**Background**

A research laboratory studies flight at insect scale. It builds its own test aircraft by hand and flies them in a shielded room. Batteries limit its flights to minutes and take much of the weight that a wing can lift. The laboratory needs a battery-free flapping-wing micro drone that draws all its power from a microwave beam, as a platform for work on wings, control and power transfer.

**Goals**

- Take off from a flat floor and hover with no battery and no tether.
- Lift at least a tenth more than its own weight, so that something is left for control.
- Hold itself level by its own control.
- Run on 2 W of rectified power, at a 10 V supply.
- Stop when the beam is cut.

**Constraints**

- Mass ready to fly: 2.5 g at most.
- Size: within a circle of 130 mm, wings included, and 65 mm high as it stands.
- The beam is at 5 GHz and carries both polarisations.
- The laboratory's programming probe has six contacts in a row at 2 mm pitch, and must reach the finished aircraft.
- It stands on its own before take-off, with wings and antennas clear of the floor.
- Use is indoors, in still, dry air at room temperature.
- Volume: 20 a year, assembled under a microscope by the laboratory's own staff. Designs change often, so nothing should depend on a long production run.
- This is a premium research instrument. Mass and performance come before cost.

# The design

**What 2.5 g and 2 W allow**

I start with the weight. Structure and boards come to 1.8 g. Counting all copper, components, solder and wire I get about 2.1 g, and I size the lift for that: 2.1 g × 9.81 = 20.6 mN.

A crank driven by a small motor would need gears and rubbing pins at a scale where friction eats the power. A piezoelectric plate has no bearings. I could put a folded flexure linkage between plate and wing to enlarge the stroke, but each wing would then carry more hinges to align and more places to lose stiffness. I put the wing straight on the plate's tip and let resonance enlarge the motion.

Two large wings would be the simplest layout. At the same beat and stroke, lift grows with the fourth power of size, so two wings doing the work of six must be 1.32 times as large. My six reach 56.7 mm from the axis; two would reach 75 mm, a circle of 150 mm against the 130 allowed. Six wings in three pairs fit. The wings of a pair clap toward each other, so their sideways reactions cancel in the hub, and three separate amplitudes give lift, roll and pitch. They do not give heading.

Each pair opens 48° at rest. With both strokes and both pitches at their inner limits, a few tenths of a millimetre remain between the panels.

**A plate that is motor, pivot and spring**

Each actuator is 16.5 mm long, tapering from 8.5 to 4.4 mm: a 0.10 mm PIN-PMN-PT crystal bonded to a 0.13 mm titanium shim. Seven slots in the shim take out metal that the crystal would otherwise have to bend.

I estimate the spring rate at 10 mN·m/rad. A swing of 20° then takes 10 × 0.349 = 3.5 mN·m, while the crystal gives 1.75 mN·m blocked at 175 V. The drive has one polarity, so half of that is a steady 0.875 mN·m, which holds the middle of the stroke 5° open. The other half alternates; as a square wave its fundamental is 1.1 mN·m, so 20° each way needs a magnification of 3.1. I expect resonance at 114 Hz and about 16.5° each way at full drive. The 20° is the geometric limit.

At that limit the shim sees 0.349 / 15.3 mm × 0.087 mm × 108 GPa = 214 MPa, alternating about a mean of 54. Annealed grade 2 titanium yields from about 275 MPa, so the foil is hard-rolled. The crystal sees about 48 MPa and breaks at 50 to 80. That is the thinnest margin in the aircraft. Neither is shown to last at 114 beats a second: the fatigue strength of the slotted foil and of the crystal has to be measured on bonded plates before release, and the stroke limited to what they bear.

The root is glued 1.2 mm deep in a hub slot. At 25° open the moment is 10 × 0.436 = 4.4 N·mm, and 6 × 4.4 / (8.5 × 1.2²) = 2.2 MPa in the glue.

**Wings that pitch by themselves**

A pitch motor for each wing is out of the question at this weight. A 0.3 mm square carbon bar carries the leading edge, and the panel hangs from it on four torsion beams cut in a 0.1 mm PET film. Air load and inertia twist it up to 45°. Titanium foil of 0.02 mm stiffens spar, ribs and veins and leaves the beams bare. A 0.002 mm polyester membrane closes the panel.

Each wing must lift 3.4 mN. At about 14.5° each way and 114 Hz, the 253 mm² panel moves at 4.0 m/s rms, 31 mm from its pivot. That is 9.5 Pa, so it needs a lift coefficient of 1.4, which I think a flapping wing can reach.

**A hub that sets the angles**

The hub is one hollow resin print. Its six slots are 0.28 mm wide for a 0.23 mm actuator, and each has a ledge that sets the height. At 20 a year, printing costs no tooling and gives slots, leg sockets and hanger socket in one piece. I print it crown down so that the sockets drain. The wing roots are printed too, on their flat backs. All foils and films are laser-cut; the wing layers stay in pinned sheets until they are bonded, because nobody can align a loose 0.02 mm foil by hand.

The legs are 0.6 mm glass-fibre rod, 59.6 mm long, on a foot circle of 105 mm.

**Catching the beam and keeping out of the downwash**

Half a wave at 5 GHz is 30 mm. Three dipoles feed three rectifiers. Two lie in their receivers' planes, and the middle one stands square to them to use the second polarisation. The receiver's lobes are 24 mm wide, so a straight half-wave dipole would run 3 mm past its lobe at each end. I use arms about 11 mm long in a V, with a small series coil on the board to match them.

The receivers reach 27 mm from the axis, and the wing panels start at 25, so laid flat they would stand in the air that comes down from the wing roots. I stand them upright, edge-on to the downwash, under a nearly level control board. That board is 0.2 mm FR4; the receivers are 0.075 mm. They hang on a 1 mm square glass-fibre rod, whose square sockets set height and heading. A printed seat carries the board and backs the larger receiver.

The control board boosts 10 V to as much as 175 V. Charging the crystals takes 6 × 25 nF × 165² × 114 Hz = 0.47 W before losses and the air's share. A comparator stops the boost at 175 V without firmware. The boost converter's input must be limited to 1.75 W, and the model has no such limit yet. As drawn it takes about 2.05 W at its peak; with 3.3 V × 50 mA = 0.17 W for the logic, that is a tenth over the supply, and the rail would sag. Above 10.4 V a diode shorts each dipole, so spare beam power is reflected instead of burnt.

**Leads that must not hold the wings**

Wires soldered to the crystals would bring heat that can depole them. Three forked PET leads come up beside the hub, loop outward above its top and end in flaps glued on the gold faces, where drops of conductive epoxy make the contact. A folded PET harness joins them to four solder lands. Its printed tracks lie in one layer and cannot cross, so one channel enters by two lands. The shims are the return: copper straps, wire links and a tail take it down. Five slack 0.08 mm wires reach the board. Terminals are tin-bismuth, which melts at 138 °C and so spares the film.

**Assembly and repair**

Legs, hanger and earth tail go into the hub first. Wings are laminated, set in their roots and glued to their actuators, then sorted into pairs by resonance and glued in the hub. Straps, forks and harness follow. The boards are tested as a group, then glued on the hanger and wired. Everything is glued or soldered, so a broken wing means cutting out the whole unit and matching a new one to its partner.

**Check against the brief**

- Mass, 2.5 g: met, at about 2.1 g with everything counted.
- Circle, 130 mm: met, 113 mm over the wing tips. Height, 65 mm: met, 57 mm to the top of the lead loops.
- Hover, and lift a tenth over weight: hover is in doubt and the tenth is missed on paper; both are to be tested. I estimate 23 to 27 mN at full drive against 20.6, but the input limit may keep the drive from getting there. Hovering takes 1.2 to 1.5 W from the high-voltage rail while the channels are on, and the limited converter would give 175 V × 7.2 mA = 1.26 W. Power grows with lift to the power 1.5, so a tenth more lift takes at least 1.15 × 1.2 = 1.38 W. On these figures the spare tenth is not there, and at 1.5 W the aircraft would not hover. A larger store, filled while the channels are off, could help; its size and mass have to be worked out.
- Level flight: to be tested. There is an inertial sensor, and the centre of mass lies about 1.2 mm off the axis, which costs some 7% of one pair's lift.
- 2 W at 10 V: missed as drawn, at 2.05 + 0.17 = 2.22 W or more at the peaks. The input limit has to be added; it brings them to 1.75 + 0.25 = 2.0 W, with nothing to spare. The 0.25 W covers the logic and the loss in its step-down converter, which needs an efficiency of only 0.17 / 0.25 = 68%. The mean demand should fit, and is to be tested. The limit charges the crystals more slowly and on paper costs the spare tenth of the lift or more, so the lift is to be measured with the limit active.
- Stop with the beam: met; there is no cell, and a divider bleeds the high voltage. The 100 nF store and the crystals hold ½ × 250 nF × 175² = 3.8 mJ, which lasts about 3 ms at 1.2 W, less than one beat.
- 5 GHz, both polarisations: provided for; the match must be trimmed on the first boards.
- Probe: met, six pads at 2 mm on a 13 mm tab, which stands out from the board with 13 mm free below the wing panels.
- Clear of the floor: met for the wings, 37.8 mm up; to be tested for the antennas. The feet's triangle reaches at least 26 mm from the axis, so the aircraft stands on its own. The dipoles have 1.6 mm under them and the legs sag about 1.1 mm, which leaves 0.5 mm. A leg has 0.1 mm of play in a socket 3 mm deep, and that can move its foot by more, so the legs need a jig while the glue sets. In a landing the dipole arms will touch, so they are spring bronze.
- 20 a year without long runs: met; no piece needs a mould or die.
- Indoors, in dry air: met; this lets me leave out covers and seals.
- Cost: not costed.

Control of heading is missed, and the crystal's small margin stays the first thing to watch. The wings of a pair share a channel and mirror each other, so their moments about the upright axis cancel. It has to be worked out whether a channel for each wing, with a stroke faster one way than the other, or vanes in the downwash can turn the aircraft, and at what cost in mass and lift. The model has no means of controlling heading yet.

design.py (build123d, millimetres) builds the pieces and their assembly, and ends with product, the parts list, where each made piece names the folder of its shop programs. Its other words: bodies: what moves as one, the first standing still; joins: how the copies of a body hold; joints: a tree, each at 0 in the pose drawn; holds_by: the pair that keeps a setting, or hand, or load; cables: drawn only; order: each copy with the way it comes from, and how far; show: about six seconds of the product at work; flexes: a piece that bends as the hinge; in_place: wound, tied or threaded where it sits; yearly: how many are made in a year; spec: the ratings, loads, sizes and flows of such a product; drives: what moves each axis; balances: it walks, flies, swims or balances. Part 1 of 2:

FILE: design.py
"""Battery-free flapping-wing micro drone: six piezoelectric wings in three pairs, powered by a 5 GHz beam."""
import math
from dataclasses import dataclass, field

from build123d import *


# Layout
AXIS_Z = 49                     # height of the leading edges
PAIRS = (-90, 30, 150)          # azimuths of the three wing pairs, and of the legs
GAPS = tuple(azimuth + 60 for azimuth in PAIRS)
HALF_V = 24                     # each wing stands this far from its pair's centre line
ROOT_R, ROOT_Y = 1.15, 0.85     # an actuator's root edge: along and across that line
STROKE, PITCH = 20, 45          # degrees each way
BEAT_HZ = 114                   # resonance of a wing on its actuator
BIAS = 5                        # the drive has one polarity, so the middle of the stroke lies this far open
CUT_R = 0.1                     # inside corners of laser-cut foils
GLUE, FINE_GLUE = 0.1, 0.05     # play in a glued seat, and in one that holds a foil

# Actuator: x along the span from its root
ACT_L, ACT_ROOT_W, ACT_TIP_W = 16.5, 8.5, 4.4
SHIM_T, CRYSTAL_T = 0.13, 0.1
ACT_T = SHIM_T + CRYSTAL_T
PIVOT_X = ACT_L / 2             # a bending cantilever turns about its middle
SEAT_L = 1.2                    # length glued in the hub's slot
TANG_L, TANG_W, TANG_TIP_W = 1.1, 2.4, 1.2      # the shim runs on into the wing root
SLOTS, SLOT_SHARE = 7, 0.6
ROOT_RAIL, TIP_RAIL, SIDE_RAIL = 1.8, 0.6, 0.05
DOT_D, DOT_H, DOT_FROM_TIP = 1.0, 0.08, 1.5

# Wing: x from the actuator's tip, y up from the leading edge
ROOT_LAP, ROOT_FLANGE, ROOT_L, ROOT_NOSE_W, ROOT_BACK, ROOT_FRONT = 0.5, 0.4, 3.5, 0.9, 0.35, 0.5
BAR_X, BAR_L, BAR_W = 1.5, 36, 0.3
BAR_END = BAR_X + BAR_L
FILM_T, FOIL_T = 0.1, 0.02
MEMBRANE_T = 0.002              # 1
EDGE_X, EDGE_W, PATCH_L, PATCH_W = 4.2, 0.4, 1.8, 0.85
BEAMS, BEAM_L, BEAM_W, POST_W, SLIT_W = 4, 3.4, 0.36, 0.5, 0.2
SPAR_X, SPAR_W, SPAR_TOP = 6.8, 0.35, -EDGE_W / 2 - BEAM_W - 2 * SLIT_W
SPAR_Y, BEAM_Y = SPAR_TOP - SPAR_W / 2, (SPAR_TOP - EDGE_W / 2) / 2
HINGE_L = BEAM_L + 2 * POST_W
BEAM_PITCH = (BAR_END - SPAR_X - HINGE_L) / (BEAMS - 1)
SHOULDER_R = 0.9
ROOT_RIB = [(SPAR_X, SPAR_TOP), (7.2, -5.4), (11.6, -11.2)]
TIP_RIB = [(37.2, -6.3), (BAR_END + SHOULDER_R, -2.5), (BAR_END + SHOULDER_R, SPAR_TOP)]
VEINS = [[(14, SPAR_TOP), (19.9, -4.9), (21.5, -10.1)], [(24, SPAR_TOP), (28.9, -5.0), (30.1, -8.8)]]
PANEL = [*ROOT_RIB, *[points[-1] for points in VEINS], *TIP_RIB]
VEIN_W, RIB_W, RIM_W = 0.6, 0.2, 0.1        # a vein tapers from its width at the spar to that of the rim
FOIL_SHARE, TIP_RIB_END = 0.8, -3.5         # the foil leaves the ends of the veins and ribs bare, and so light
TAB_Y, STUB_L, STUB_W = -2.1, 0.35, 0.15    # stubs of the tabs that hold a layer in its sheet until the wing is bonded
EDGE_TABS = (7.2, BAR_END - 0.8)
REGISTER, REGISTER_D = ((0, -5), (44, -5)), 2       # pin holes in the sheet of every layer
SHEET_CLEAR = 1                             # the other layers' sheets are cut away so far round the hinge film before bonding

# Hub and legs: z from the leading edges
HUB_TOP, HUB_WAIST, HUB_FOOT, CROWN_R = 6.5, -7.5, -15, 1.5
SEAT_W, CORE_D = ACT_T + FINE_GLUE, 2.4
HUB_WALL, DRAIN_D, WINDOW_H = 0.4, 0.8, 3
FIN_T, FIN_SAG = 0.4, 0.6
LEG_D, LEG_SLOPE, LEG_APEX = 0.6, 35, -12
SOCKET_D, STRUT_D, SOCKET_FROM, SOCKET_TO, SOCKET_DEPTH = 1.5, 0.8, 1, 7.5, 3
LEAD_IN = 0.15
HANGER_W, HANGER_DEPTH = 1, 3   # the square rod that the boards hang on

# Flexible leads: z from the leading edges
FLEX_T, FLEX_R, FOLD_R = 0.05, 0.1, 0.5
LEAD_X, LEAD_W, LOOP_R, LOOP_Z, LOOP_TURN, LOOP_TAIL = 2.5, 1.4, 1.9, 6.4, 208, 5.6
FLAP_W, FLAP_L = 1.4, 1.4
YOKE_TOP, YOKE_H, KNEE_Z = -4.8, 1.2, -6.6
STEM_W, STEM_LEAN, STEM_L, LAP_L = 1.6, 17, 5, 2
TRUNK_A, TRUNK_B, TRUNK_HALF = 13.3, -3, 3.6        # from the hub's axis: outward, sideways; half width
CROSS_Z, CROSS_W, ARM_W = -12.6, 2.1, 1.8
TRUNK_TOP, TRUNK_END, NECK_W, TRUNK_R = -6.6, -20.2, 3, 0.6
HEAD_W, HEAD_H, HEAD_DROP = 6.4, 1.8, 4.2
PADS, PAD_PITCH, PAD_H = 4, 1.5, 2
LEFT_CORNER, LEFT_LAP, LEFT_DIP = (-6.2, -15.3, -11.2), 4.5, -14.4
RIGHT_CORNER, RIGHT_DIP, RIGHT_LAP = (12.4, -1.6, -13.7), (7, -2.6, -15.6), 3.8
TAIL_W, TAIL_TOP, TAIL_L, TAIL_R = 1.3, -5.5, 10.6, 1.2
TAIL_TURN, TAIL_RUN, TAIL_CURL, TAIL_END = 65, 1.8, 65, 1.2
STRAP_T, STRAP_W, STRAP_L, STRAP_FLAP, STRAP_R = 0.03, 0.8, 7.2, 0.5, 0.06
BEAD_D, BEAD_H = 0.9, 0.3
TRACK_W, TRACK_D, LANE, WIRE_D = 0.3, 0.06, 0.35, 0.08      # a track with its varnish: width and height
DAB_L = 0.6                     # a track stays bare so far beside a glued lap, for the dab that bridges it
EARTH_Z = 0.5 - STRAP_L         # where the earth links meet the straps and the tail
CURLS = [[(12, -15, -22), (9, -15, -24.5)], [(14, -13, -21), (12, -12, -24)], [(17, -11, -17), (21, -10, -11), (19, -10, -17), (15, -9, -22)], [(18, -9, -18), (23, -9, -22), (21, -8.5, -26), (16, -7, -24.5)]]
EARTH_CURL = [(-5, -5.2, -16.8), (-9, -6, -18.5), (-12, -5, -16.5), (-12, -3, -20), (-8, 1, -22.5)]

# Boards: origin where the hanger meets the control board
BOARD_DROP, BOARD_YAW, BOARD_TILT = 25.7, -15, 5
CONTROL_T, RECEIVER_T, BOARD_R = 0.2, 0.075, 0.5        # the thinnest laminates, for their weight
SPIGOT_D, SPIGOT_H, FLANGE_D, SEAT_DROP, HANGER_SINK = 2.2, 0.5, 3.2, 2, 1.5    # the hanger's seat
CONTROL = [(-7.5, -13.2), (11.5, -13.2), (11.5, -5.5), (14, -5), (14, 0.6), (9.3, 1.5), (9.3, 3), (12.5, 3), (12.5, 10.5), (2, 14.5), (-2.5, 9), (-2.5, 6.5), (-6, 3), (-7.5, 3)]
TAB_AT = (12.5, 6)
TAB_NECK_W, TAB_NECK_L, TAB_FLARE_L, TAB_L, TAB_W = 3.6, 3.6, 5.6, 8.4, 13
TAB_PADS, TAB_PITCH = 6, 2
WIRE_PADS = [(10.5, -11.6), (10.5, -8), (12.9, -4.2), (12.9, -2.8)]
EARTH_PAD = (-6.4, 1.9)
RECEIVER_H, TWIN_X, TWIN_Y, SINGLE_X, SINGLE_Y = 15.8, -3.3, -2.2, 14.8, -0.7
LOBE_W, LOBE_TOP_W, LOBE_SHOULDER, LOBE_H = 24, 8, 4.3, 11.5
MAST_SPAN, RISER_SPAN = (-2, 10.5), (1.7, 5.9)          # the edges that stand against the control board
MAST = [(MAST_SPAN[1], LOBE_H), (MAST_SPAN[1], RECEIVER_H), (MAST_SPAN[0], RECEIVER_H), (MAST_SPAN[0], 11.8), (0, 10.8), (2.5, 6.8)]
MAST_PADS, RISER_PADS = (-0.7, 0.7, 6.3, 8.9), (2.75, 3.8, 4.85)    # pads on both faces, up to the edge, for solder fillets
PEG_W, PEG_H, PEG_HOLE = 0.4, 0.6, 0.5                  # a peg at each end of those edges enters the control board
ARM_T, DIPOLE_W, DIPOLE_REACH, DIPOLE_DROP, DIPOLE_SAG = 0.035, 0.9, 9.8, 5.3, 0.4
FOOT_H, FEED_GAP, TWIST_DROP, CROSS_FALL = 1.5, 0.3, 0.7, 3.6


def sin(degrees):
    return math.sin(math.radians(degrees))


def cos(degrees):
    return math.cos(math.radians(degrees))


def tan(degrees):
    return math.tan(math.radians(degrees))


def mirrored(half):
    """An outline from its upper half, given from right to left."""
    return [*half, *[(x, -y) for x, y in reversed(half)]]


def both_sides(half):
    """An outline from its right half, given from top to bottom."""
    return [*half, *[(-x, y) for x, y in reversed(half)]]


def inside_corners(face):
    """The sharp vertices at which a face wraps more than half way round."""
    found = []
    for corner in face.vertices():
        spot = Vector(corner)
        a, b = [edge % end * (1 - 2 * end) for edge in face.edges() for end in (0, 1) if (edge @ end - spot).length < 1e-5]
        if (a + b).length > 0.6 and not face.is_inside(spot + (a + b).normalized() * 0.01):
            found.append(corner)
    return found


# Folded foils: a base wall with flanges, each of which carries a wall again
@dataclass
class Wall:
    outline: list
    flanges: list = field(default_factory=list)
    window: list = None
    corner_r: float = 0


@dataclass
class Flange:
    at: tuple           # middle of the edge that it leaves from
    heading: float      # the way it leaves, in its parent's plane
    width: float
    angle: float        # positive folds toward the parent's +Z
    radius: float       # inside
    wall: Wall          # drawn with x along the heading, from the end of the bend

    def edge(self):
        return Pos(*self.at) * Rot(0, 0, self.heading)

    def centre(self, thickness):
        return thickness + self.radius if self.angle > 0 else -self.radius

    def place(self, thickness, share=1):
        lift = Pos(0, 0, self.centre(thickness))
        return self.edge() * lift * Rot(0, -self.angle * share, 0) * lift.inverse()


def strip(length, width, *flanges):
    return Wall(mirrored([(length, width / 2), (0, width / 2)]), list(flanges))


def wall_face(wall):
    with BuildSketch(mode=Mode.PRIVATE) as sketch:
        Polygon(*wall.outline, align=None)
        if wall.corner_r:
            seams = [(flange.edge() * Pos(0, side * flange.width / 2)).position for flange in wall.flanges for side in (-1, 1)]
            fillet([v for v in sketch.vertices() if all((Vector(v) - seam).length > 0.01 for seam in seams)], wall.corner_r)
        if wall.window:
            with BuildSketch(mode=Mode.PRIVATE) as window:
                Polygon(*wall.window, align=None)
                fillet(window.vertices(), 2 * CUT_R)
            add(window.sketch, mode=Mode.SUBTRACT)
    return sketch.face()


def walls_of(wall, thickness, place=Location()):
    """Each wall with its place, depth first."""
    yield wall, place
    for flange in wall.flanges:
        yield from walls_of(flange.wall, thickness, place * flange.place(thickness))


def folded(base, thickness):
    with BuildPart() as foil:
        for wall, place in walls_of(base, thickness):
            extrude(place * wall_face(wall), amount=thickness, dir=Plane(place).z_dir)
            for flange in wall.flanges:
                edge = Plane(place * flange.edge())
                section = Plane(edge.from_local_coords((0, 0, thickness / 2)), x_dir=edge.y_dir, z_dir=edge.x_dir)
                bend_axis = Axis(edge.from_local_coords((0, 0, flange.centre(thickness))), edge.y_dir * -math.copysign(1, flange.angle))
                revolve(Face.make_rect(flange.width, thickness, section), bend_axis, abs(flange.angle))
    return foil.part


# Actuator
def half_width(x):
    return (ACT_ROOT_W + (ACT_TIP_W - ACT_ROOT_W) * x / ACT_L) / 2


def taper(start, end):
    return mirrored([(end, half_width(end)), (start, half_width(start))])


def tang(play=0):
    return mirrored([(TANG_L + play, TANG_TIP_W / 2 + play), (0, TANG_W / 2 + play)])


def make_crystal_root():
    with BuildPart() as crystal:
        with BuildSketch():
            Polygon(*taper(0, PIVOT_X), align=None)
        extrude(amount=CRYSTAL_T)
    return crystal.part


def make_crystal_tip():
    """The half of the crystal that swings with the wing."""
    with BuildPart() as crystal:
        with BuildSketch():
            Polygon(*taper(PIVOT_X, ACT_L), align=None)
        extrude(amount=CRYSTAL_T)
    return crystal.part


def make_shim():
    """Hard-rolled foil, not annealed. Bonded, it bends about a plane 0.087 from its slotted face: 215 MPa each way at full stroke."""
    def fan(x, pitches):
        return x, (half_width(x) - SIDE_RAIL) * 2 * pitches / (SLOTS + 1 - SLOT_SHARE)

    with BuildPart() as shim:
        with BuildSketch() as plan:
            Polygon(*taper(0, ACT_L), align=None)
            with Locations((ACT_L, 0)):
                Polygon(*tang(), align=None)
            # slots that fan with the taper
            for k in range(SLOTS):
                low, high = (k - (SLOTS - 1) / 2 + side * SLOT_SHARE / 2 for side in (-1, 1))
                Polygon(fan(ROOT_RAIL, low), fan(ACT_L - TIP_RAIL, low), fan(ACT_L - TIP_RAIL, high), fan(ROOT_RAIL, high), align=None, mode=Mode.SUBTRACT)
            fillet(inside_corners(plan.face()), CUT_R)
        extrude(amount=SHIM_T)
    return shim.part


def drop(diameter, height):
    with BuildPart() as bead:
        with BuildSketch(Plane.XZ):
            with BuildLine():
                Polyline((diameter / 2, 0), (0, 0), (0, height))
                TangentArc((0, height), (diameter / 2, 0), tangent=(1, 0))
            make_face()
        revolve(axis=Axis.Z)
    return bead.part


def make_tip_dot():
    return drop(DOT_D, DOT_H)


def make_bead():
    return drop(BEAD_D, BEAD_H)


# Wing
def make_wing_root():
    with BuildPart() as root:
        with BuildSketch(Plane.XY.offset(-ROOT_BACK)):
            with BuildLine():
                Polyline((ROOT_FLANGE, ACT_TIP_W / 2), (-ROOT_LAP, ACT_TIP_W / 2), (-ROOT_LAP, -ACT_TIP_W / 2), (ROOT_FLANGE, -ACT_TIP_W / 2))
                for side in (-1, 1):
                    TangentArc((ROOT_L, side * ROOT_NOSE_W / 2), (ROOT_FLANGE, side * ACT_TIP_W / 2), tangent=(-1, 0))
                Line((ROOT_L, -ROOT_NOSE_W / 2), (ROOT_L, ROOT_NOSE_W / 2))
            make_face()
        extrude(amount=ROOT_BACK + ROOT_FRONT)
        # rebate for the actuator's tip
        Box(ROOT_LAP, ACT_TIP_W, ROOT_FRONT, align=(Align.MAX, Align.CENTER, Align.MIN), mode=Mode.SUBTRACT)
        # pocket that holds the shim's tang by both faces; the rebate and the tang's taper lead it in
        with BuildSketch():
            Polygon(*tang(FINE_GLUE), align=None)
        extrude(amount=SHIM_T + FINE_GLUE, mode=Mode.SUBTRACT)
        # groove for the leading-edge bar, filled flush with epoxy
        with Locations((BAR_X, 0, BAR_AT)):
            Box(ROOT_L, BAR_W + GLUE, ROOT_FRONT - BAR_AT, align=(Align.MIN, Align.CENTER, Align.MIN), mode=Mode.SUBTRACT)
    return root.part


def make_leading_edge_bar():
    with BuildPart() as bar:
        with Locations((BAR_X, 0, 0)):
            Box(BAR_L, BAR_W, BAR_W, align=(Align.MIN, Align.CENTER, Align.MIN))
    return bar.part


def band(start, end, y, width):
    with BuildSketch(mode=Mode.PRIVATE) as sketch:
        with Locations((start, y)):
            Rectangle(end - start, width, align=(Align.MIN, Align.CENTER))
    return sketch.sketch


def panel(inset=0):
    with BuildSketch(mode=Mode.PRIVATE) as sketch:
        Polygon(*PANEL, align=None)
        fillet(sketch.vertices().sort_by_distance((*TIP_RIB[-1], 0))[0], SHOULDER_R)
        if inset:
            offset(amount=-inset, kind=Kind.INTERSECTION)
    return sketch.sketch


def vein(points, share=1):
    """A crescent along the arc through three points."""
    arc = Edge.make_three_point_arc(*points)
    flanks = [[arc @ u + (arc % u).cross(Vector(0, 0, side)) * (VEIN_W + (RIM_W - VEIN_W) * u) / 2 for u in (0, share / 2, share)] for side in (-1, 1)]
    with BuildSketch(mode=Mode.PRIVATE) as sketch:
        with BuildLine():
            for flank in flanks:
                ThreePointArc(*flank)
            for end in (0, -1):
                Line(flanks[0][end], flanks[1][end])
        make_face()
    return sketch.sketch


def panel_tabs():
    """Where the tabs of the root rib and the tip rib are cut, and the way that each points."""
    return [((SPAR_X - STUB_L, TAB_Y), 180), ((TIP_RIB[-1][0] + STUB_L, TAB_Y), 0)]


def edge_tabs():
    return [((x, EDGE_W / 2 + STUB_L / 2), 90) for x in EDGE_TABS]


def stubs(tabs, length):
    with BuildSketch(mode=Mode.PRIVATE) as sketch:
        with Locations(*[Pos(*end) * Rot(0, 0, heading) for end, heading in tabs]):
            Rectangle(length, STUB_W, align=(Align.MAX, Align.CENTER))
    return sketch.sketch


def skeleton(share=1):
    """The panel's spar, root rib and tip rib, with so much of each vein."""
    with BuildSketch(mode=Mode.PRIVATE) as sketch:
        add(panel())
        add(panel(RIB_W), mode=Mode.SUBTRACT)
        # the root rib ends at its knee
        knee, foot = ROOT_RIB[1][1], ROOT_RIB[-1][1]
        Polygon((SPAR_X, knee), (SPAR_X, foot), (TIP_RIB[-1][0], foot), (TIP_RIB[-1][0], TIP_RIB_END), align=None, mode=Mode.SUBTRACT)
        add(band(SPAR_X, BAR_END + SHOULDER_R, SPAR_Y, SPAR_W))
        for points in VEINS:
            add(vein(points, share))
        add(panel(), mode=Mode.INTERSECT)
        add(stubs(panel_tabs(), STUB_L + RIB_W))
        fillet(inside_corners(sketch.face()), CUT_R)
    return sketch.sketch


def edge_strip():
    with BuildSketch(mode=Mode.PRIVATE) as sketch:
        add(band(EDGE_X, BAR_END, 0, EDGE_W))
        add(stubs(edge_tabs(), STUB_L))
        fillet(inside_corners(sketch.face()), CUT_R)
    return sketch.sketch


def make_hinge_film():
    with BuildPart() as film:
        with BuildSketch():
            # rim and skeleton of the panel
            add(panel())
            add(panel(RIM_W), mode=Mode.SUBTRACT)
            add(skeleton())
            # strip along the leading-edge bar
            add(edge_strip())
            add(band(EDGE_X, EDGE_X + PATCH_L, 0, PATCH_W))
            # torsion beams: two round-ended slits leave each on the strip by one end and on the spar by the other, left and right in turn
            for k in range(BEAMS):
                middle, hand = SPAR_X + HINGE_L / 2 + k * BEAM_PITCH, 1 if k % 2 else -1
                add(band(middle - HINGE_L / 2, middle + HINGE_L / 2, BEAM_Y, BEAM_W + 2 * SLIT_W))
                with Locations(*[(middle + side * hand * POST_W, BEAM_Y + side * (BEAM_W + SLIT_W) / 2) for side in (-1, 1)]):
                    SlotOverall(HINGE_L, SLIT_W, mode=Mode.SUBTRACT)
        extrude(amount=FILM_T)
    return film.part


def make_vein_foil():
    with BuildPart() as foil:
        with BuildSketch():
            add(skeleton(FOIL_SHARE))
        extrude(amount=FOIL_T)
    return foil.part


def make_edge_foil():
    with BuildPart() as foil:
        with BuildSketch():
            add(edge_strip())
        extrude(amount=FOIL_T)
    return foil.part


def make_wing_membrane():
    with BuildPart() as membrane:
        with BuildSketch():
            add(panel())
        extrude(amount=MEMBRANE_T)
    return membrane.part


# Hub and legs
RIB_R, RIB_Y = ROOT_R + SEAT_L * cos(HALF_V), ROOT_Y + SEAT_L * sin(HALF_V)
STOP_R, STOP_Y = ROOT_R - SEAT_W * sin(HALF_V), ROOT_Y + SEAT_W * cos(HALF_V)
GAP_R = STOP_R * cos(60) + STOP_Y * sin(60)
LEG_FROM = SOCKET_TO - SOCKET_DEPTH
LEG_L = (AXIS_Z + LEG_APEX - LEG_D / 2 * cos(LEG_SLOPE)) / sin(LEG_SLOPE) - LEG_FROM
LEG_LINES = [Rot(0, 0, azimuth) * Pos(0, 0, LEG_APEX) * Rot(0, 90 + LEG_SLOPE, 0) for azimuth in PAIRS]
HANGER_L = HUB_FOOT + HANGER_DEPTH + BOARD_DROP + HANGER_SINK
ON_BASE = (Align.CENTER, Align.CENTER, Align.MIN)


def round_hub(outline):
    """An outline drawn for the rib that points along +x, repeated for the three pairs."""
    return [(x * cos(a) - y * sin(a), x * sin(a) + y * cos(a)) for a in PAIRS for x, y in outline]


def rod_socket(mouth, depth):
    """The room for one end of the hanger, with its lead-in, sunk from the plane given."""
    with BuildPart(mode=Mode.PRIVATE) as room:
        with BuildSketch(mouth):
            Rectangle(HANGER_W + FINE_GLUE, HANGER_W + FINE_GLUE)
        extrude(amount=-depth)
        with BuildSketch(mouth.offset(-LEAD_IN)):
            Rectangle(HANGER_W + FINE_GLUE, HANGER_W + FINE_GLUE)
        extrude(amount=2 * LEAD_IN, taper=-45)
    return room.part


def make_hub():
    rib = mirrored([(STOP_R, STOP_Y), (ROOT_R, ROOT_Y), (RIB_R, RIB_Y)])[::-1]
    cheeks = mirrored([(RIB_R - SEAT_W * sin(HALF_V), RIB_Y + SEAT_W * cos(HALF_V)), (RIB_R, RIB_Y)])[::-1]
    crown = math.hypot(RIB_R, RIB_Y) + CUT_R
    heel = (SOCKET_TO - 1) * cos(LEG_SLOPE), LEG_APEX - (SOCKET_TO - 1) * sin(LEG_SLOPE)
    toe = heel[0] + SOCKET_D / 3 * sin(LEG_SLOPE), heel[1] + SOCKET_D / 3 * cos(LEG_SLOPE)
    with BuildPart() as hub:
        # column: three wedge-shaped ribs, whose flanks are the datum of the actuators
        with BuildSketch(Plane.XY.offset(HUB_WAIST)) as section:
            Polygon(*round_hub(rib), align=None)
        extrude(amount=HUB_TOP - HUB_WAIST)
        # rounded crown
        with BuildSketch(Plane.XZ):
            with BuildLine():
                FilletPolyline((0, HUB_TOP), (crown, HUB_TOP), (crown, HUB_WAIST), radius=CROWN_R)
                Polyline((crown, HUB_WAIST), (0, HUB_WAIST), (0, HUB_TOP))
            make_face()
        revolve(axis=Axis.Z, mode=Mode.INTERSECT)
        # two cheeks in each gap, and six slots that grip the actuators by both faces and stand them on a ledge
        for bottom, top in ((-ACT_ROOT_W / 2 - HUB_WALL, -WINDOW_H / 2), (WINDOW_H / 2, ACT_ROOT_W / 2)):
            with BuildSketch(Plane.XY.offset(bottom)):
                Polygon(*round_hub(cheeks), align=None)
            extrude(amount=top - bottom)
        slot = [(0, 0), (SEAT_L + LEAD_IN, 0), (SEAT_L + LEAD_IN, SEAT_W + LEAD_IN), (SEAT_L - LEAD_IN, SEAT_W), (0, SEAT_W)]
        with BuildSketch(Plane.XY.offset(-ACT_ROOT_W / 2)):
            for side in (-1, 1):
                with PolarLocations(0, len(PAIRS), PAIRS[0]):
                    with Locations(Pos(ROOT_R, side * ROOT_Y) * Rot(0, 0, side * HALF_V)):
                        Polygon(*[(x, side * y) for x, y in slot][::side], align=None)
        extrude(amount=ACT_ROOT_W, mode=Mode.SUBTRACT)
        # core, with a fin and a socket for each leg
        with Locations((0, 0, HUB_FOOT)):
            Cylinder(CORE_D / 2, HUB_WAIST - HUB_FOOT, align=ON_BASE)
        for azimuth, line in zip(PAIRS, LEG_LINES):
            with BuildSketch(Plane.XZ.rotated((0, 0, azimuth))):
                with BuildLine():
                    Polyline((RIB_R, HUB_WAIST), (0, HUB_WAIST), (0, LEG_APEX), heel, toe)
                    SagittaArc(toe, (RIB_R, HUB_WAIST), FIN_SAG)
                make_face()
            extrude(amount=FIN_T / 2, both=True)
            with BuildSketch(Plane(line * Rot(0, -90, 0))):
                Polygon((SOCKET_FROM, 0), (SOCKET_TO, 0), (SOCKET_TO, SOCKET_D / 2), (LEG_FROM, SOCKET_D / 2), (SOCKET_FROM, STRUT_D / 2), align=None)
            revolve(axis=Axis(line))
            with Locations(Plane(line).offset(SOCKET_TO)):
                CounterSinkHole((LEG_D + GLUE) / 2, (LEG_D + GLUE) / 2 + LEAD_IN, SOCKET_DEPTH, 90)
        # hollow that follows the ribs and runs on down the core, drained in each gap under the crown and by a window between the cheeks
        with BuildSketch(Plane.XY.offset(HUB_WAIST + HUB_WALL)):
            add(section.sketch_local)
            offset(amount=-HUB_WALL, kind=Kind.ARC)
        extrude(amount=HUB_TOP - HUB_WAIST - 3 * HUB_WALL, mode=Mode.SUBTRACT)
        with Locations((0, 0, LEG_APEX + HUB_WALL)):
            Cylinder(CORE_D / 2 - HUB_WALL, HUB_WAIST - LEG_APEX, align=ON_BASE, mode=Mode.SUBTRACT)
        for azimuth in GAPS:
            with BuildSketch(Plane.YZ.rotated((0, 0, azimuth))):
                with Locations((0, HUB_TOP - 2 * HUB_WALL - DRAIN_D / 2)):
                    Circle(DRAIN_D / 2)
                Rectangle(DRAIN_D, WINDOW_H)
            extrude(amount=crown, mode=Mode.SUBTRACT)
        # square socket that sets the hanger's height and heading
        add(rod_socket(Plane(Pos(0, 0, HUB_FOOT) * Rot(0, 0, BOARD_YAW) * Rot(180, 0, 0)), HANGER_DEPTH), mode=Mode.SUBTRACT)
    return hub.part


def make_leg():
    # so that the dipoles stay off a flat floor
    with BuildPart() as leg:
        Cylinder(LEG_D / 2, LEG_L, align=ON_BASE)
    return leg.part


def make_hanger():
    with BuildPart() as hanger:
        Box(HANGER_W, HANGER_W, HANGER_L, align=ON_BASE)
    return hanger.part


def make_hanger_seat():
    """Carries the control board on its flange, centred by a spigot and clocked by a wall that backs the twin receiver."""
    # it lies under the board and behind the receiver
    with BuildPart() as seat:
        with Locations((0, 0, -SEAT_DROP)):
            Cylinder(SPIGOT_D / 2, SEAT_DROP + SPIGOT_H, align=ON_BASE)
        chamfer(seat.edges().filter_by(GeomType.CIRCLE).sort_by(Axis.Z)[-1], GLUE)
        with BuildSketch():
            Circle(FLANGE_D / 2)
            Rectangle(FLANGE_D, -TWIN_Y, align=(Align.CENTER, Align.MAX))
        extrude(amount=-HUB_WALL)
        # wall, and the web that ties it to the boss
        with BuildSketch():
            with Locations((0, TWIN_Y)):
                Rectangle(FLANGE_D, HUB_WALL, align=(Align.CENTER, Align.MIN))
                Rectangle(HUB_WALL, -TWIN_Y, align=(Align.CENTER, Align.MIN))
        extrude(amount=-SEAT_DROP)
        # the socket stands plumb, and so sets the boards' tilt
        add(rod_socket(Plane(Rot(-BOARD_TILT, 0, 0)).offset(SPIGOT_H), SPIGOT_H + HANGER_SINK), mode=Mode.SUBTRACT)
    return seat.part


# Leads. Their base walls stand upright and face away from the hub: x to the side, y up, z outward.
SPLAY = 60 - HALF_V             # between a gap's centre line and the actuators beside it
ROOT_A, ROOT_B = ROOT_R * cos(60) + ROOT_Y * sin(60), ROOT_R * sin(60) - ROOT_Y * cos(60)
LEAD_OFF = ACT_T + FLEX_T + FLEX_R + LEAD_W
FORK_A = ROOT_A + LEAD_X * cos(SPLAY) + LEAD_OFF * sin(SPLAY) + FLEX_R * (1 - cos(SPLAY))
YOKE_HALF = ROOT_B + LEAD_X * sin(SPLAY) - LEAD_OFF * cos(SPLAY) - FLEX_R * sin(SPLAY)
LAP_A = FORK_A + STEM_L * sin(STEM_LEAN) + (2 * FOLD_R + FLEX_T) * (1 - cos(STEM_LEAN)) + FLEX_T
LAP_TOP = KNEE_Z - STEM_L * cos(STEM_LEAN) - (2 * FOLD_R + FLEX_T) * sin(STEM_LEAN)
LAP_Z = LAP_TOP - LAP_L / 2
RISE = LOOP_Z - YOKE_TOP + YOKE_H / 2


def lead_fork_walls():
    """A stem that parts into two leads; each rises, loops outward and ends in a flap on a crystal."""
    def lead(side):
        flap = strip(FLAP_L, FLAP_W)
        tail = strip(LOOP_TAIL, LEAD_W, Flange((LOOP_TAIL - FLAP_W / 2, -side * LEAD_W / 2), -side * 90, FLAP_W, -90, FLEX_R, flap))
        loop = Flange((LEAD_W / 2, side * RISE), side * 90, LEAD_W, LOOP_TURN, LOOP_R, tail)
        riser = Wall([(0, -side * YOKE_H / 2), (LEAD_W, -side * YOKE_H / 2), (LEAD_W, side * RISE), (0, side * RISE)][::side], [loop])
        return Flange((side * YOKE_HALF, YOKE_TOP - YOKE_H / 2), 90 - side * 90, YOKE_H, -SPLAY, FLEX_R, riser)

    stem = strip(STEM_L, STEM_W, Flange((STEM_L, 0), 0, STEM_W, -STEM_LEAN, FOLD_R, strip(LAP_L, STEM_W)))
    yoke = both_sides([(YOKE_HALF, YOKE_TOP), (YOKE_HALF, (YOKE_TOP - YOKE_H + KNEE_Z) / 2), (STEM_W / 2, KNEE_Z)])
    return Wall(yoke[::-1], [lead(-1), lead(1), Flange((0, KNEE_Z), -90, STEM_W, STEM_LEAN, FOLD_R, stem)])


def make_lead_fork():
    return folded(lead_fork_walls(), FLEX_T)


def setback(angle):
    """From the corner of a fold, on the foil's underside, back to where the bend starts."""
    return (FOLD_R + FLEX_T * (angle > 0)) * tan(abs(angle) / 2)


def in_gap(azimuth, out, side, z):
    return out * cos(azimuth) - side * sin(azimuth), out * sin(azimuth) + side * cos(azimuth), z


def harness_arm(side, *corners):
    """One arm of the crossbar, folded about upright lines through the corners given."""
    points = [in_gap(GAPS[0], TRUNK_A, TRUNK_B + side * reach, CROSS_Z) for reach in (0, TRUNK_HALF)] + list(corners)
    runs = [Vector(b[:2]) - Vector(a[:2]) for a, b in zip(points, points[1:])]
    angles = [-side * math.degrees(math.atan2(a.cross(b).Z, a.dot(b))) for a, b in zip(runs, runs[1:])]
    widths = [CROSS_W, CROSS_W] + [ARM_W] * len(corners)
    beyond = None
    for k in reversed(range(len(corners))):
        length = runs[k + 1].length - sum(setback(angle) for angle in angles[k:k + 2])
        rise = side * (points[k + 2][2] - points[k + 1][2])
        outline = [(0, -widths[k] / 2), (length, rise - widths[k + 1] / 2), (length, rise + widths[k + 1] / 2), (0, widths[k] / 2)]
        beyond = Wall(outline, [Flange((length, rise), 0, widths[k + 1], angles[k + 1], FOLD_R, beyond)] if beyond else [])
    return Flange((side * (TRUNK_HALF - setback(angles[0])), CROSS_Z), 90 - side * 90, CROSS_W, angles[0], FOLD_R, beyond)


def harness_head():
    """Two strips that fold over the trunk's top, slope down to the hub and hang on the nearest fork."""
    run = TRUNK_A - LAP_A - FLEX_T
    slope = math.degrees(math.atan2(HEAD_DROP, run))
    over, down = -90 - slope, slope - 90
    length = math.hypot(run, HEAD_DROP) - setback(over) - setback(down)
    lap = strip(TRUNK_TOP - HEAD_DROP - setback(down) - LAP_TOP + LAP_L, STEM_W)
    outline = [(0, -HEAD_W / 2), (length, TRUNK_B - STEM_W / 2), (length, TRUNK_B + STEM_W / 2), (length / 3, HEAD_W / 2), (0, HEAD_W / 2)]
    window = [(FOLD_R, LEAD_W - HEAD_W / 2), (2 * length / 3, LEAD_W - HEAD_W / 2), (length / 4, HEAD_W / 2 - LEAD_W), (FOLD_R, HEAD_W / 2 - LEAD_W)]
    return Flange((0, TRUNK_TOP - setback(over)), 90, HEAD_W, over, FOLD_R, Wall(outline, [Flange((length, TRUNK_B), 0, STEM_W, down, FOLD_R, lap)], window))


def harness_walls():
    """A trunk with four solder pads, a crossbar whose arms reach round to two forks, and the head."""
    left = harness_arm(-1, LEFT_CORNER, in_gap(GAPS[2], LAP_A, LEFT_LAP, LEFT_DIP), in_gap(GAPS[2], LAP_A, -STEM_W / 2, LAP_Z))
    right = harness_arm(1, RIGHT_CORNER, RIGHT_DIP, in_gap(GAPS[1], LAP_A, -RIGHT_LAP, LAP_Z), in_gap(GAPS[1], LAP_A, STEM_W / 2, LAP_Z))
    head = harness_head()
    top, flare = head.at[1], PADS * PAD_PITCH / 2

    def flank(side, arm):
        reach = abs(arm.at[0])
        half = [(HEAD_W / 2, top), (HEAD_W / 2, top - HEAD_H / 2), (NECK_W / 2, top - HEAD_H),
                (NECK_W / 2, CROSS_Z + CROSS_W / 2), (reach, CROSS_Z + CROSS_W / 2), (reach, CROSS_Z - CROSS_W / 2), (NECK_W / 2, CROSS_Z - CROSS_W / 2),
                (NECK_W / 2, TRUNK_END + 2 * PAD_H), (flare, TRUNK_END + PAD_H), (flare, TRUNK_END)]
        return [(side * x, y) for x, y in half]

    return Wall([*flank(-1, left), *reversed(flank(1, right))], [left, right, head], corner_r=TRUNK_R)


def make_harness():
    return folded(harness_walls(), FLEX_T)


def earth_tail_walls():
    run = strip(TAIL_RUN, TAIL_W, Flange((TAIL_RUN, 0), 0, TAIL_W, TAIL_CURL, TAIL_R, strip(TAIL_END, TAIL_W)))
    return Wall(both_sides([(TAIL_W / 2, TAIL_TOP), (TAIL_W / 2, TAIL_TOP - TAIL_L)])[::-1], [Flange((0, TAIL_TOP - TAIL_L), -90, TAIL_W, TAIL_TURN, TAIL_R, run)])


def make_earth_tail():
    return folded(earth_tail_walls(), FLEX_T)


def earth_strap_walls():
    """A tee on a rib's face, whose ends lie on both shims of the pair."""
    bend = 90 - HALF_V
    reach = RIB_Y - (STRAP_R + STRAP_T) * tan(bend / 2)
    tee = both_sides([(reach, STRAP_W / 2), (reach, -STRAP_W / 2), (STRAP_W / 2, -STRAP_W / 2), (STRAP_W / 2, -STRAP_L)])
    ends = [Flange((side * reach, 0), 90 - side * 90, STRAP_W, bend, STRAP_R, strip(STRAP_FLAP, STRAP_W)) for side in (-1, 1)]
    return Wall(tee[::-1], ends, corner_r=2 * CUT_R)


def make_earth_strap():
    return folded(earth_strap_walls(), STRAP_T)


# Boards
def peg_places(span):
    return [span[0] + PEG_W / 2, span[1] - PEG_W / 2]


def peg_holes():
    return [*[(TWIN_X + x, TWIN_Y - RECEIVER_T / 2) for x in peg_places(MAST_SPAN)], *[(SINGLE_X - x, SINGLE_Y + RECEIVER_T / 2) for x in peg_places(RISER_SPAN)]]


def pegs(span):
    with BuildSketch(mode=Mode.PRIVATE) as sketch:
        with Locations(*[(x, RECEIVER_H) for x in peg_places(span)]):
            Rectangle(PEG_W, PEG_H, align=(Align.CENTER, Align.MIN))
    return sketch.sketch


def make_control_board():
    with BuildPart() as board:
        with BuildSketch() as plan:
            Polygon(*CONTROL, align=None)
            with Locations(TAB_AT):
                Polygon(*mirrored([(TAB_L, TAB_W / 2), (TAB_FLARE_L, TAB_W / 2), (TAB_NECK_L, TAB_NECK_W / 2), (0, TAB_NECK_W / 2)]), align=None)
            fillet(plan.vertices(), BOARD_R)
        extrude(amount=CONTROL_T)
        # holes for the hanger's seat and the receivers' pegs
        Hole((SPIGOT_D + GLUE) / 2)
        with Locations(*peg_holes()):
            Hole(PEG_HOLE / 2)
    return board.part


def lobe(x):
    """A lobe's outline from its lower right corner over the top to its lower left."""
    return [(x + u, y) for u, y in both_sides([(LOBE_W / 2, 0), (LOBE_W / 2, LOBE_SHOULDER), (LOBE_TOP_W / 2, LOBE_H)])]


def make_twin_receiver():
    """Two lobes and the mast that they hang by."""
    with BuildPart() as board:
        with BuildSketch() as plan:
            Polygon(*lobe(LOBE_W / 2)[:3], *MAST, *lobe(-LOBE_W / 2)[1:], align=None)
            fillet(inside_corners(plan.face()), BOARD_R)
            add(pegs(MAST_SPAN))
        extrude(amount=RECEIVER_T)
    return board.part


def make_single_receiver():
    """Its parts face away from the twin receiver."""
    with BuildPart() as board:
        with BuildSketch() as plan:
            Polygon(*lobe(0), align=None)
            with Locations((RISER_SPAN[0], LOBE_SHOULDER)):
                Rectangle(RISER_SPAN[1] - RISER_SPAN[0], RECEIVER_H - LOBE_SHOULDER, align=Align.MIN)
            fillet(inside_corners(plan.face()), BOARD_R)
            add(pegs(RISER_SPAN))
        extrude(amount=RECEIVER_T)
    return board.part


def make_dipole_arm():
    slope = math.degrees(math.atan2(DIPOLE_DROP, DIPOLE_REACH))
    lower = DIPOLE_REACH, -DIPOLE_DROP - DIPOLE_W / 2
    upper = lower[0] + DIPOLE_W * sin(slope), lower[1] + DIPOLE_W * cos(slope)
    with BuildPart() as arm:
        with BuildSketch() as plan:
            with BuildLine():
                SagittaArc((0, -DIPOLE_W / 2), lower, -DIPOLE_SAG)
                Line(lower, upper)
                SagittaArc(upper, (DIPOLE_W, 0), DIPOLE_SAG)
                Polyline((DIPOLE_W, 0), (DIPOLE_W, FOOT_H), (0, FOOT_H), (0, -DIPOLE_W / 2))
            make_face()
            fillet(inside_corners(plan.face()), 2 * CUT_R)
        extrude(amount=ARM_T)
    return arm.part


def cross_arm_walls():
    """The middle dipole stands square to the others, for the other polarisation."""
    line = [(0, 0), (DIPOLE_REACH / 2, -CROSS_FALL / 2 - DIPOLE_SAG), (DIPOLE_REACH, -CROSS_FALL)]
    arm = Wall([(x, y - DIPOLE_W / 2) for x, y in line] + [(x, y + DIPOLE_W / 2) for x, y in reversed(line)])
    bottom = -TWIST_DROP - DIPOLE_W / 2
    return Wall([(0, bottom), (DIPOLE_W, bottom), (DIPOLE_W, FOOT_H), (0, FOOT_H)], [Flange((DIPOLE_W, -TWIST_DROP), 0, DIPOLE_W, 90, FLEX_R, arm)])


def make_cross_arm():
    return folded(cross_arm_walls(), ARM_T)


# Places
WINGS = [(azimuth, side) for azimuth in PAIRS for side in (-1, 1)]
# x along the span from the actuator's root, z up; the gold face looks toward side * y
WING_FRAMES = [(Rot(0, 0, azimuth) * Pos(ROOT_R, side * ROOT_Y, AXIS_Z) * Rot(0, 0, side * HALF_V), side) for azimuth, side in WINGS]
# depths of the wing's layers, from the shim's slotted face toward the gold side
BAR_AT = ACT_T - BAR_W
FOIL_AT = BAR_AT + BAR_W
FILM_AT = FOIL_AT + FOIL_T
MEMBRANE_AT = FILM_AT + FILM_T


def layers(x, depth, thickness):
    """One flat piece in each wing, from depth to depth + thickness."""
    return [frame * Pos(x, side * depth + thickness * (side > 0)) * Rot(90, 0, 0) for frame, side in WING_FRAMES]


def facing(x, depth):
    """One piece in each wing, with its +Z toward the gold side."""
    return [frame * Pos(x, side * depth) * Rot(-side * 90, 0, 0) for frame, side in WING_FRAMES]


def upright(azimuth, out, side=0):
    return Rot(0, 0, azimuth) * Pos(out, side, AXIS_Z) * Rot(0, 90, 0) * Rot(0, 0, 90)


def dipole(feed):
    """The two arms at a feed point."""
    return [feed * Pos(FEED_GAP / 2, 0, RECEIVER_T), feed * Pos(-FEED_GAP / 2, 0, RECEIVER_T + ARM_T) * Rot(0, 180, 0)]


HUB = Pos(0, 0, AXIS_Z)
HANGING = Pos(0, 0, AXIS_Z - BOARD_DROP) * Rot(0, 0, BOARD_YAW) * Rot(BOARD_TILT, 0, 0)
TWIN = HANGING * Pos(TWIN_X, TWIN_Y, -RECEIVER_H) * Rot(90, 0, 0)
SINGLE = HANGING * Pos(SINGLE_X, SINGLE_Y, -RECEIVER_H) * Rot(0, 0, 180) * Rot(90, 0, 0)
HARNESS = upright(GAPS[0], TRUNK_A, TRUNK_B)
FORKS = [upright(azimuth, FORK_A) for azimuth in GAPS]
STRAPS = [upright(azimuth, RIB_R) for azimuth in PAIRS]
TAIL = upright(GAPS[2], GAP_R)
FORK_WALLS = [place for _, place in walls_of(lead_fork_walls(), FLEX_T)]
FLAPS = {-1: FORK_WALLS[3], 1: FORK_WALLS[6]}
# each contact lies on the gold at the heel of a flap, where the lead's track comes down
CONTACTS = {side: flap * Pos(-2 * FLEX_R - BEAD_D / 2, 0, FLEX_T) * Rot(180, 0, 0) for side, flap in FLAPS.items()}
FLAP_BEADS = [fork * contact for fork in FORKS for contact in CONTACTS.values()]
PAD_X = [(k - (PADS - 1) / 2) * PAD_PITCH for k in range(PADS)]
PAD_BEADS = [HARNESS * Pos(x, TRUNK_END + PAD_H / 2, FLEX_T) for x in PAD_X]
TAIL_BEAD = TAIL * list(walls_of(earth_tail_walls(), FLEX_T))[-1][1] * Pos(TAIL_END / 2, 0, FLEX_T)
LINK_BEAD = TAIL * Pos(0, EARTH_Z, FLEX_T)


# Tracks and wires: lists of places whose x runs along the conductor
# here they are printed in solderable silver-copper ink, a dab of which bridges each glued lap
ON_FOIL = Pos(0, 0, FLEX_T + TRACK_D / 2 + 0.01)


def mark(place, x, y, heading):
    return place * Pos(x, y) * Rot(0, 0, heading) * ON_FOIL


def round_bend(place, flange, lane):
    steps = math.ceil(abs(flange.angle) / 60)
    return [mark(place * flange.place(FLEX_T, k / steps), 0, lane, 0) for k in range(steps + 1)]


def fork_track(fork, side):
    """Up a fork's stem, round its yoke, over the loop and down into the contact."""
    left, right, knee = lead_fork_walls().flanges
    yoke = right if side > 0 else left
    loop = yoke.wall.flanges[0]
    riser = fork * yoke.place(FLEX_T)
    tail = riser * loop.place(FLEX_T)
    stem = [mark(fork * knee.place(FLEX_T), share * STEM_L, side * LANE, 180) for share in (0.6, 0.3, 0)]
    return [*stem, mark(fork, side * LANE, YOKE_TOP - YOKE_H, 90), mark(fork, side * YOKE_HALF, yoke.at[1], 90 - side * 90),
            mark(riser, LEAD_W / 2, side * YOKE_H / 2, side * 90), *round_bend(riser, loop, 0), mark(tail, LOOP_TAIL - FLAP_W, side * LANE, 0),
            mark(tail, LOOP_TAIL - FLAP_W / 2, -side * LANE / 2, -side * 90), fork * CONTACTS[side] * Pos(0, 0, BEAD_H / 3) * Rot(0, 180, 0)]


def from_pad(pad, lane):
    return [mark(HARNESS, PAD_X[pad], TRUNK_END + PAD_H / 2, 90), mark(HARNESS, lane, TRUNK_END + 2 * PAD_H, 90)]


def arm_track(pad, side, upper):
    """From a pad along one arm of the crossbar, and up the fork at its end."""
    lane, reach = side * LANE * (1 if upper else -1), side * LANE * (1 if upper else 3)
    level = CROSS_Z + side * lane
    marks = [*from_pad(pad, reach), mark(HARNESS, reach, level - LANE, 90), mark(HARNESS, reach + side * LANE, level, 90 - side * 90)]
    place, flange = HARNESS, harness_walls().flanges[side > 0]
    while True:
        marks += round_bend(place, flange, lane)
        place, wall = place * flange.place(FLEX_T), flange.wall
        if not wall.flanges:
            break
        flange = wall.flanges[0]
    end, low = wall.outline[1]
    turn, climb = end - STEM_W / 2 - side * lane, (low + ARM_W / 2) / end
    marks += [mark(place, turn - LANE, climb * (turn - LANE) + lane, 0), mark(place, turn, climb * turn + side * (ARM_W - TRACK_W) / 2, side * 90)]
    return marks + fork_track(FORKS[1 if side > 0 else 2], -side if upper else side)


def head_track(pad, side):
    """From a pad up the trunk and over its head to the nearest fork."""
    head = harness_head()
    lane, (end, middle) = side * (HEAD_W - LEAD_W) / 2, head.wall.flanges[0].at
    slope = HARNESS * head.place(FLEX_T)
    elbow = [mark(slope, end / 3, -lane - LANE, -30)] if side < 0 else []
    return [*from_pad(pad, side * LANE), mark(HARNESS, side * LANE, head.at[1] - HEAD_H, 90), *round_bend(HARNESS, head, -lane), *elbow, mark(slope, end, middle - side * LANE, 0), *fork_track(FORKS[0], side)]

def harness_tracks():
    arms = [arm_track(pad, side, upper) for pad, side, upper in ((0, -1, False), (1, -1, True), (2, 1, True), (3, 1, False))]
    return [*arms, head_track(1, -1), head_track(2, 1)]


def earth_track():
    curl = earth_tail_walls().flanges[0]
    return [mark(TAIL, 0, EARTH_Z, -90), *round_bend(TAIL, curl, 0), *round_bend(TAIL * curl.place(FLEX_T), curl.wall.flanges[0], 0), TAIL_BEAD * Pos(0, 0, -FLEX_T) * ON_FOIL]


def spot(place, *point):
    return [round(value, 3) for value in (place * Pos(*point)).position]


def way(vector):
    return [round(value, 4) for value in vector]


def track(marks):
    return {"d": TRACK_D, "finish": "copper", "through": [["frame", spot(place, 0, 0), way(Plane(place).x_dir)] for place in marks]}


def wire(*points):
    """A loose enamelled wire through the points given."""
    points = [Vector(point) for point in points]
    ways = [(points[min(k + 1, len(points) - 1)] - points[max(k - 1, 0)]).normalized() for k in range(len(points))]
    return {"d": WIRE_D, "finish": "copper", "through": [["frame", way(point), way(heading)] for point, heading in zip(points, ways)]}


def slack_wire(bead_place, curl, pad):
    """From a solder terminal, round a slack curl (z from the leading edges), down on a pad of the control board."""
    return wire(spot(bead_place, 0, 0, BEAD_H), spot(bead_place, 0, 0, 1), *[spot(HUB, *point) for point in curl], spot(HANGING, *pad, CONTROL_T + 1), spot(HANGING, *pad, CONTROL_T + WIRE_D / 2))


def earth_link(start, end, end_r):
    """Round the hub's waist, from a strap to the next strap or to the earth tail's upper terminal."""
    turns = [start + (end - start) * k / 4 for k in range(5)]
    radii = [RIB_R + STRAP_T + WIRE_D / 2, *[RIB_R + 0.6] * 3, end_r + WIRE_D / 2]
    return wire(*[in_gap(turn, radius, 0, AXIS_Z + EARTH_Z) for turn, radius in zip(turns, radii)])


if __name__ == "__main__":
    shim, crystal_root, crystal_tip, tip_dot, bead = make_shim(), make_crystal_root(), make_crystal_tip(), make_tip_dot(), make_bead()
    root, bar, edge_foil, vein_foil = make_wing_root(), make_leading_edge_bar(), make_edge_foil(), make_vein_foil()
    film, membrane, leg, fork, strap = make_hinge_film(), make_wing_membrane(), make_leg(), make_lead_fork(), make_earth_strap()
    dipole_arm, cross_arm = make_dipole_arm(), make_cross_arm()
    assembly = Compound(children=[
        HUB * make_hub(),  # Hub-1
        *[HUB * line * Pos(0, 0, LEG_FROM) * leg for line in LEG_LINES],  # Leg
        *[place * shim for place in layers(0, 0, SHIM_T)],  # Shim
        *[place * crystal_root for place in layers(0, SHIM_T, CRYSTAL_T)],  # Piezo crystal root
        *[place * crystal_tip for place in layers(0, SHIM_T, CRYSTAL_T)],  # Piezo crystal tip
        *[place * tip_dot for place in facing(ACT_L - DOT_FROM_TIP, ACT_T)],  # Tip dot
        *[place * root for place in facing(ACT_L, 0)],  # Wing root
        *[place * bar for place in layers(ACT_L, BAR_AT, BAR_W)],  # Leading-edge bar
        *[place * edge_foil for place in layers(ACT_L, FOIL_AT, FOIL_T)],  # Edge foil
        *[place * vein_foil for place in layers(ACT_L, FOIL_AT, FOIL_T)],  # Vein foil
        *[place * film for place in layers(ACT_L, FILM_AT, FILM_T)],  # Hinge film
        *[place * membrane for place in layers(ACT_L, MEMBRANE_AT, MEMBRANE_T)],  # Wing membrane
        *[place * strap for place in STRAPS],  # Earth strap
        TAIL * make_earth_tail(),  # Earth tail-1
        *[place * fork for place in FORKS],  # Lead fork
        HARNESS * make_harness(),  # Harness-1
        *[place * bead for place in FLAP_BEADS],  # Electrode contact
        *[place * bead for place in [*PAD_BEADS, TAIL_BEAD, LINK_BEAD]],  # Solder terminal
        HUB * Pos(0, 0, HUB_FOOT + HANGER_DEPTH - HANGER_L) * Rot(0, 0, BOARD_YAW) * make_hanger(),  # Hanger-1
        HANGING * make_hanger_seat(),  # Hanger seat-1
        HANGING * make_control_board(),  # Control board-1
        TWIN * make_twin_receiver(),  # Twin receiver-1
        SINGLE * make_single_receiver(),  # Single receiver-1
        *[place * dipole_arm for place in dipole(TWIN * Pos(-LOBE_W / 2, 0)) + dipole(SINGLE)],  # Dipole arm
        *[place * cross_arm for place in dipole(TWIN * Pos(LOBE_W / 2, 0))],  # Cross arm
    ])

SIX, THREE = range(1, 7), range(1, 4)
TWIN_ARMS, SINGLE_ARMS = ["Dipole arm-1", "Dipole arm-2", "Cross arm-1", "Cross arm-2"], ["Dipole arm-3", "Dipole arm-4"]
YELLOW, GREEN = "#e0c428 plastic", "#5c7030 paint"
CRYSTAL = "piezoelectric actuator, PIN-PMN-PT single-crystal plate 16.5 x 8.5 x 0.1, gold electrodes, 175 V"


def made(folder, material, finish, **more):
    return {"folder": folder, "material": material, "finish": finish, **more}


def outward(azimuth):
    return way([cos(azimuth), sin(azimuth), 0])


def put(copies, direction, travel):
    return {"put": [copies] if isinstance(copies, str) else copies, "from": way(direction), "travel": travel}


def wing_steps(k, frame, side):
    """A wing is laminated, set in its root and glued to its actuator; the unit then goes on the hub."""
    gold, span = Plane(frame).y_dir * side, Plane(frame).x_dir
    blade = [{"put": [f"Hinge film-{k}"]}, put([f"Edge foil-{k}", f"Vein foil-{k}"], -gold, 5), put(f"Wing membrane-{k}", gold, 5), put(f"Leading-edge bar-{k}", -gold, 5), put(f"Wing root-{k}", -gold, 5)]
    unit = [{"put": [f"Shim-{k}"]}, put([f"Piezo crystal root-{k}", f"Piezo crystal tip-{k}"], gold, 5), {"put": [f"Tip dot-{k}"], "in_place": "poured"}, put(f"@blade {k}", span, 5)]
    return [{"group": f"blade {k}", "steps": blade}, {"group": f"wing unit {k}", "steps": unit}, put(f"@wing unit {k}", span, 15)]


def beat(*amplitudes):
    """One wing beat about the middle of the stroke, with an amplitude for each pair; the panels trail the stroke."""
    def pose(k, swing, trail):
        share = amplitudes[(k - 1) // 2] / STROKE
        return (f"stroke {k}", share * (BIAS + swing * STROKE)), (f"pitch {k}", share * trail * PITCH)

    phases = [(0, -1), (1, 0), (0, 1), (-1, 0)]
    return [{"move": {name: value for k in SIX for name, value in pose(k, swing, trail)}, "seconds": 0.25, "steady": True} for swing, trail in phases]


product = {
    "name": "Battery-free flapping-wing micro drone",
    "yearly": 20,
    "balances": True,
    "pieces": {
        "Hub": made("hub", "resin", "#dcdcc6 plastic"),
        "Leg": {"bought": f"pultruded glass-fibre rod {LEG_D} x {LEG_L:.1f}", "finish": "#efe9df plastic", "grams": 0.032},
        "Shim": made("shim", "titanium grade 2", "titanium grade 2", flexible=True),
        "Piezo crystal root": {"bought": CRYSTAL, "finish": "gold", "grams": 0.049},
        "Piezo crystal tip": {"bought": CRYSTAL, "finish": "gold", "grams": 0.036},
        "Tip dot": {"bought": "drop of black epoxy", "finish": "black plastic", "grams": 0.0001},
        "Wing root": made("wing_root", "resin", "#e6e4e2 plastic"),
        "Leading-edge bar": {"bought": "pultruded carbon rod 0.3 x 0.3 x 36", "finish": "#34302a plastic", "grams": 0.005},
        "Edge foil": made("edge_foil", "titanium grade 2", "titanium grade 2"),
        "Vein foil": made("vein_foil", "titanium grade 2", "titanium grade 2"),
        "Hinge film": made("hinge_film", "PET", "#b09050 plastic", flexible=True),
        "Wing membrane": made("wing_membrane", "PET", "clear"),
        "Earth strap": made("earth_strap", "copper", "#4a4a48 paint"),
        "Earth tail": made("earth_tail", "PET", YELLOW, flexible=True),
        "Lead fork": made("lead_fork", "PET", YELLOW, flexible=True),
        "Harness": made("harness", "PET", YELLOW, flexible=True),
        "Electrode contact": {"bought": "drop of conductive silver epoxy", "finish": "#77736c plastic", "grams": 0.0004},
        "Solder terminal": {"bought": "drop of tin-bismuth solder, melting at 138 C", "finish": "tin", "grams": 0.0008},
        "Hanger": {"bought": f"pultruded glass-fibre rod {HANGER_W} x {HANGER_W} x {HANGER_L:.1f}", "finish": "#dfe3cf plastic", "grams": 0.029},
        "Hanger seat": made("hanger_seat", "resin", "#dcdcc6 plastic"),
        "Control board": made("control_board", "FR4", "#3c4a3c plastic"),
        "Twin receiver": made("twin_receiver", "FR4", "#242220 plastic"),
        "Single receiver": made("single_receiver", "FR4", "#cf9c40 plastic"),
        "Dipole arm": made("dipole_arm", "phosphor bronze", GREEN),
        "Cross arm": made("cross_arm", "phosphor bronze", GREEN),
    },
    "bodies": {
        "frame": ["Hub-1"],
        **{f"wing {k}": [f"{name}-{k}" for name in ("Piezo crystal tip", "Tip dot", "Wing root", "Leading-edge bar", "Edge foil")] for k in SIX},
        **{f"panel {k}": [f"{name}-{k}" for name in ("Hinge film", "Vein foil", "Wing membrane")] for k in SIX},
    },
    "joins": [
        *[[f"{a}-{k}", f"{b}-{k}", "glue"] for k in SIX for a, b in (
            ("Piezo crystal root", "Shim"), ("Piezo crystal tip", "Shim"), ("Tip dot", "Piezo crystal tip"), ("Wing root", "Shim"), ("Wing root", "Piezo crystal tip"),
            ("Leading-edge bar", "Wing root"), ("Edge foil", "Leading-edge bar"), ("Hinge film", "Edge foil"), ("Vein foil", "Hinge film"), ("Wing membrane", "Hinge film"))],
        *[[f"Shim-{k}", "Hub-1", "glue"] for k in SIX],
        *[[f"{name}-{k}", "Hub-1", "glue"] for k in THREE for name in ("Leg", "Earth strap")],
        *[[f"Lead fork-{k // 2 or 3}", f"Piezo crystal root-{k}", "glue"] for k in SIX],
        # the glue of contacts and straps, and that between crystal and shim, is conductive
        *[[f"Electrode contact-{k}", f"Piezo crystal root-{k % 6 + 1}", "glue"] for k in SIX],
        *[[f"Earth strap-{(k + 1) // 2}", f"Shim-{k}", "glue"] for k in SIX],
        *[[f"Lead fork-{k}", "Harness-1", "glue"] for k in THREE],
        # a terminal solders a wire to a printed land, whose binder holds it on the heat-stabilised film
        *[[f"Solder terminal-{k + 1}", "Harness-1" if k < PADS else "Earth tail-1", "glue"] for k in range(PADS + 2)],
        ["Earth tail-1", "Hub-1", "glue"], ["Hanger-1", "Hub-1", "glue"],
        *[["Hanger seat-1", other, "glue"] for other in ("Hanger-1", "Control board-1", "Twin receiver-1")],
        # each receiver stands on its edge between two rows of solder fillets
        *[[f"{name}-1", "Control board-1", "solder"] for name in ("Twin receiver", "Single receiver")],
        *[[arm, "Twin receiver-1", "solder"] for arm in TWIN_ARMS],
        *[[arm, "Single receiver-1", "solder"] for arm in SINGLE_ARMS],
    ],
    "joints": [
        # a positive stroke opens the pair; the plate bends all along
        *[{"name": f"stroke {k}", "type": "hinge", "on": "frame", "moves": f"wing {k}", "at": spot(frame, PIVOT_X, side * (SHIM_T + CRYSTAL_T / 2), 0), "axis": [0, 0, side],
           "range": [BIAS - STROKE, BIAS + STROKE], "flexes": f"Shim-{k}"} for k, (frame, side) in zip(SIX, WING_FRAMES)],
        # air and inertia twist the panel against its torsion beams; the film's top strip stays on the bar, but is listed with the panel
        *[{"name": f"pitch {k}", "type": "hinge", "on": f"wing {k}", "moves": f"panel {k}", "at": spot(frame, ACT_L + (SPAR_X + BAR_END) / 2, side * (FILM_AT + FILM_T / 2), BEAM_Y),
           "axis": way(Plane(frame).x_dir * side), "range": [-PITCH, PITCH], "flexes": f"Hinge film-{k}", "holds_by": "load"} for k, (frame, side) in zip(SIX, WING_FRAMES)],
    ],
    # direct drive, blocked: 1.0 mN m at 100 V, 1.75 at 175 V; the speed is that of the full stroke at resonance
    "drives": [{"joint": f"stroke {k}", "by": [f"Piezo crystal root-{k}", f"Piezo crystal tip-{k}"], "rated": 0.001, "peak": 0.00175, "speed": round(2 * math.pi * BEAT_HZ * STROKE, -2)} for k in SIX],
    # Rails: RECT, 10 V 0.2 A from three rectennas at 5 GHz, joined on the control board through the solder fillets at the receivers' edges.
    # Above 10.4 V a comparator drives SHED, and a PIN diode shorts each dipole, so that the spare beam is reflected, not burnt.
    # +3V3, 50 mA for the logic and SHED, from the twin receiver's step-down converter.
    # HV, up to 175 V 8.5 mA, boosted from RECT on the control board, where a second comparator stops the pulses at 175 V.
    # Each channel charges two crystals of 25 nF, with one polarity only: hovering takes a crest of about 165 V, and 1.2 to 1.5 W while the channels are on.
    # The three channels switch in step, so that the pairs' inertia cancels, and each is trimmed by its duty.
    # Switching on shares the 100 nF store with the crystals; the boost lifts them toward the rail, and feeds their stroke, within the half beat.
    # Channel A drives wings 1 and 2 through harness pad 2, B wings 3 and 4 through pad 3, C wings 5 and 6 through pads 1 and 4.
    # All shims return through the earth straps, their links and the earth tail. The inertial sensor sits on the control board's I2C bus.
    # There are no brakes, encoders or stop button: cutting the beam takes the only supply away, and the divider bleeds HV.
    "cables": [
        *[track(marks) for marks in [*harness_tracks(), earth_track()]],
        earth_link(PAIRS[1], PAIRS[0], RIB_R + STRAP_T), earth_link(PAIRS[0] + 360, GAPS[2], GAP_R + FLEX_T + BEAD_H / 2), earth_link(PAIRS[2], GAPS[2], GAP_R + FLEX_T + BEAD_H / 2),
        *[slack_wire(*run) for run in zip(PAD_BEADS, CURLS, WIRE_PADS)], slack_wire(TAIL_BEAD, EARTH_CURL, EARTH_PAD),
    ],
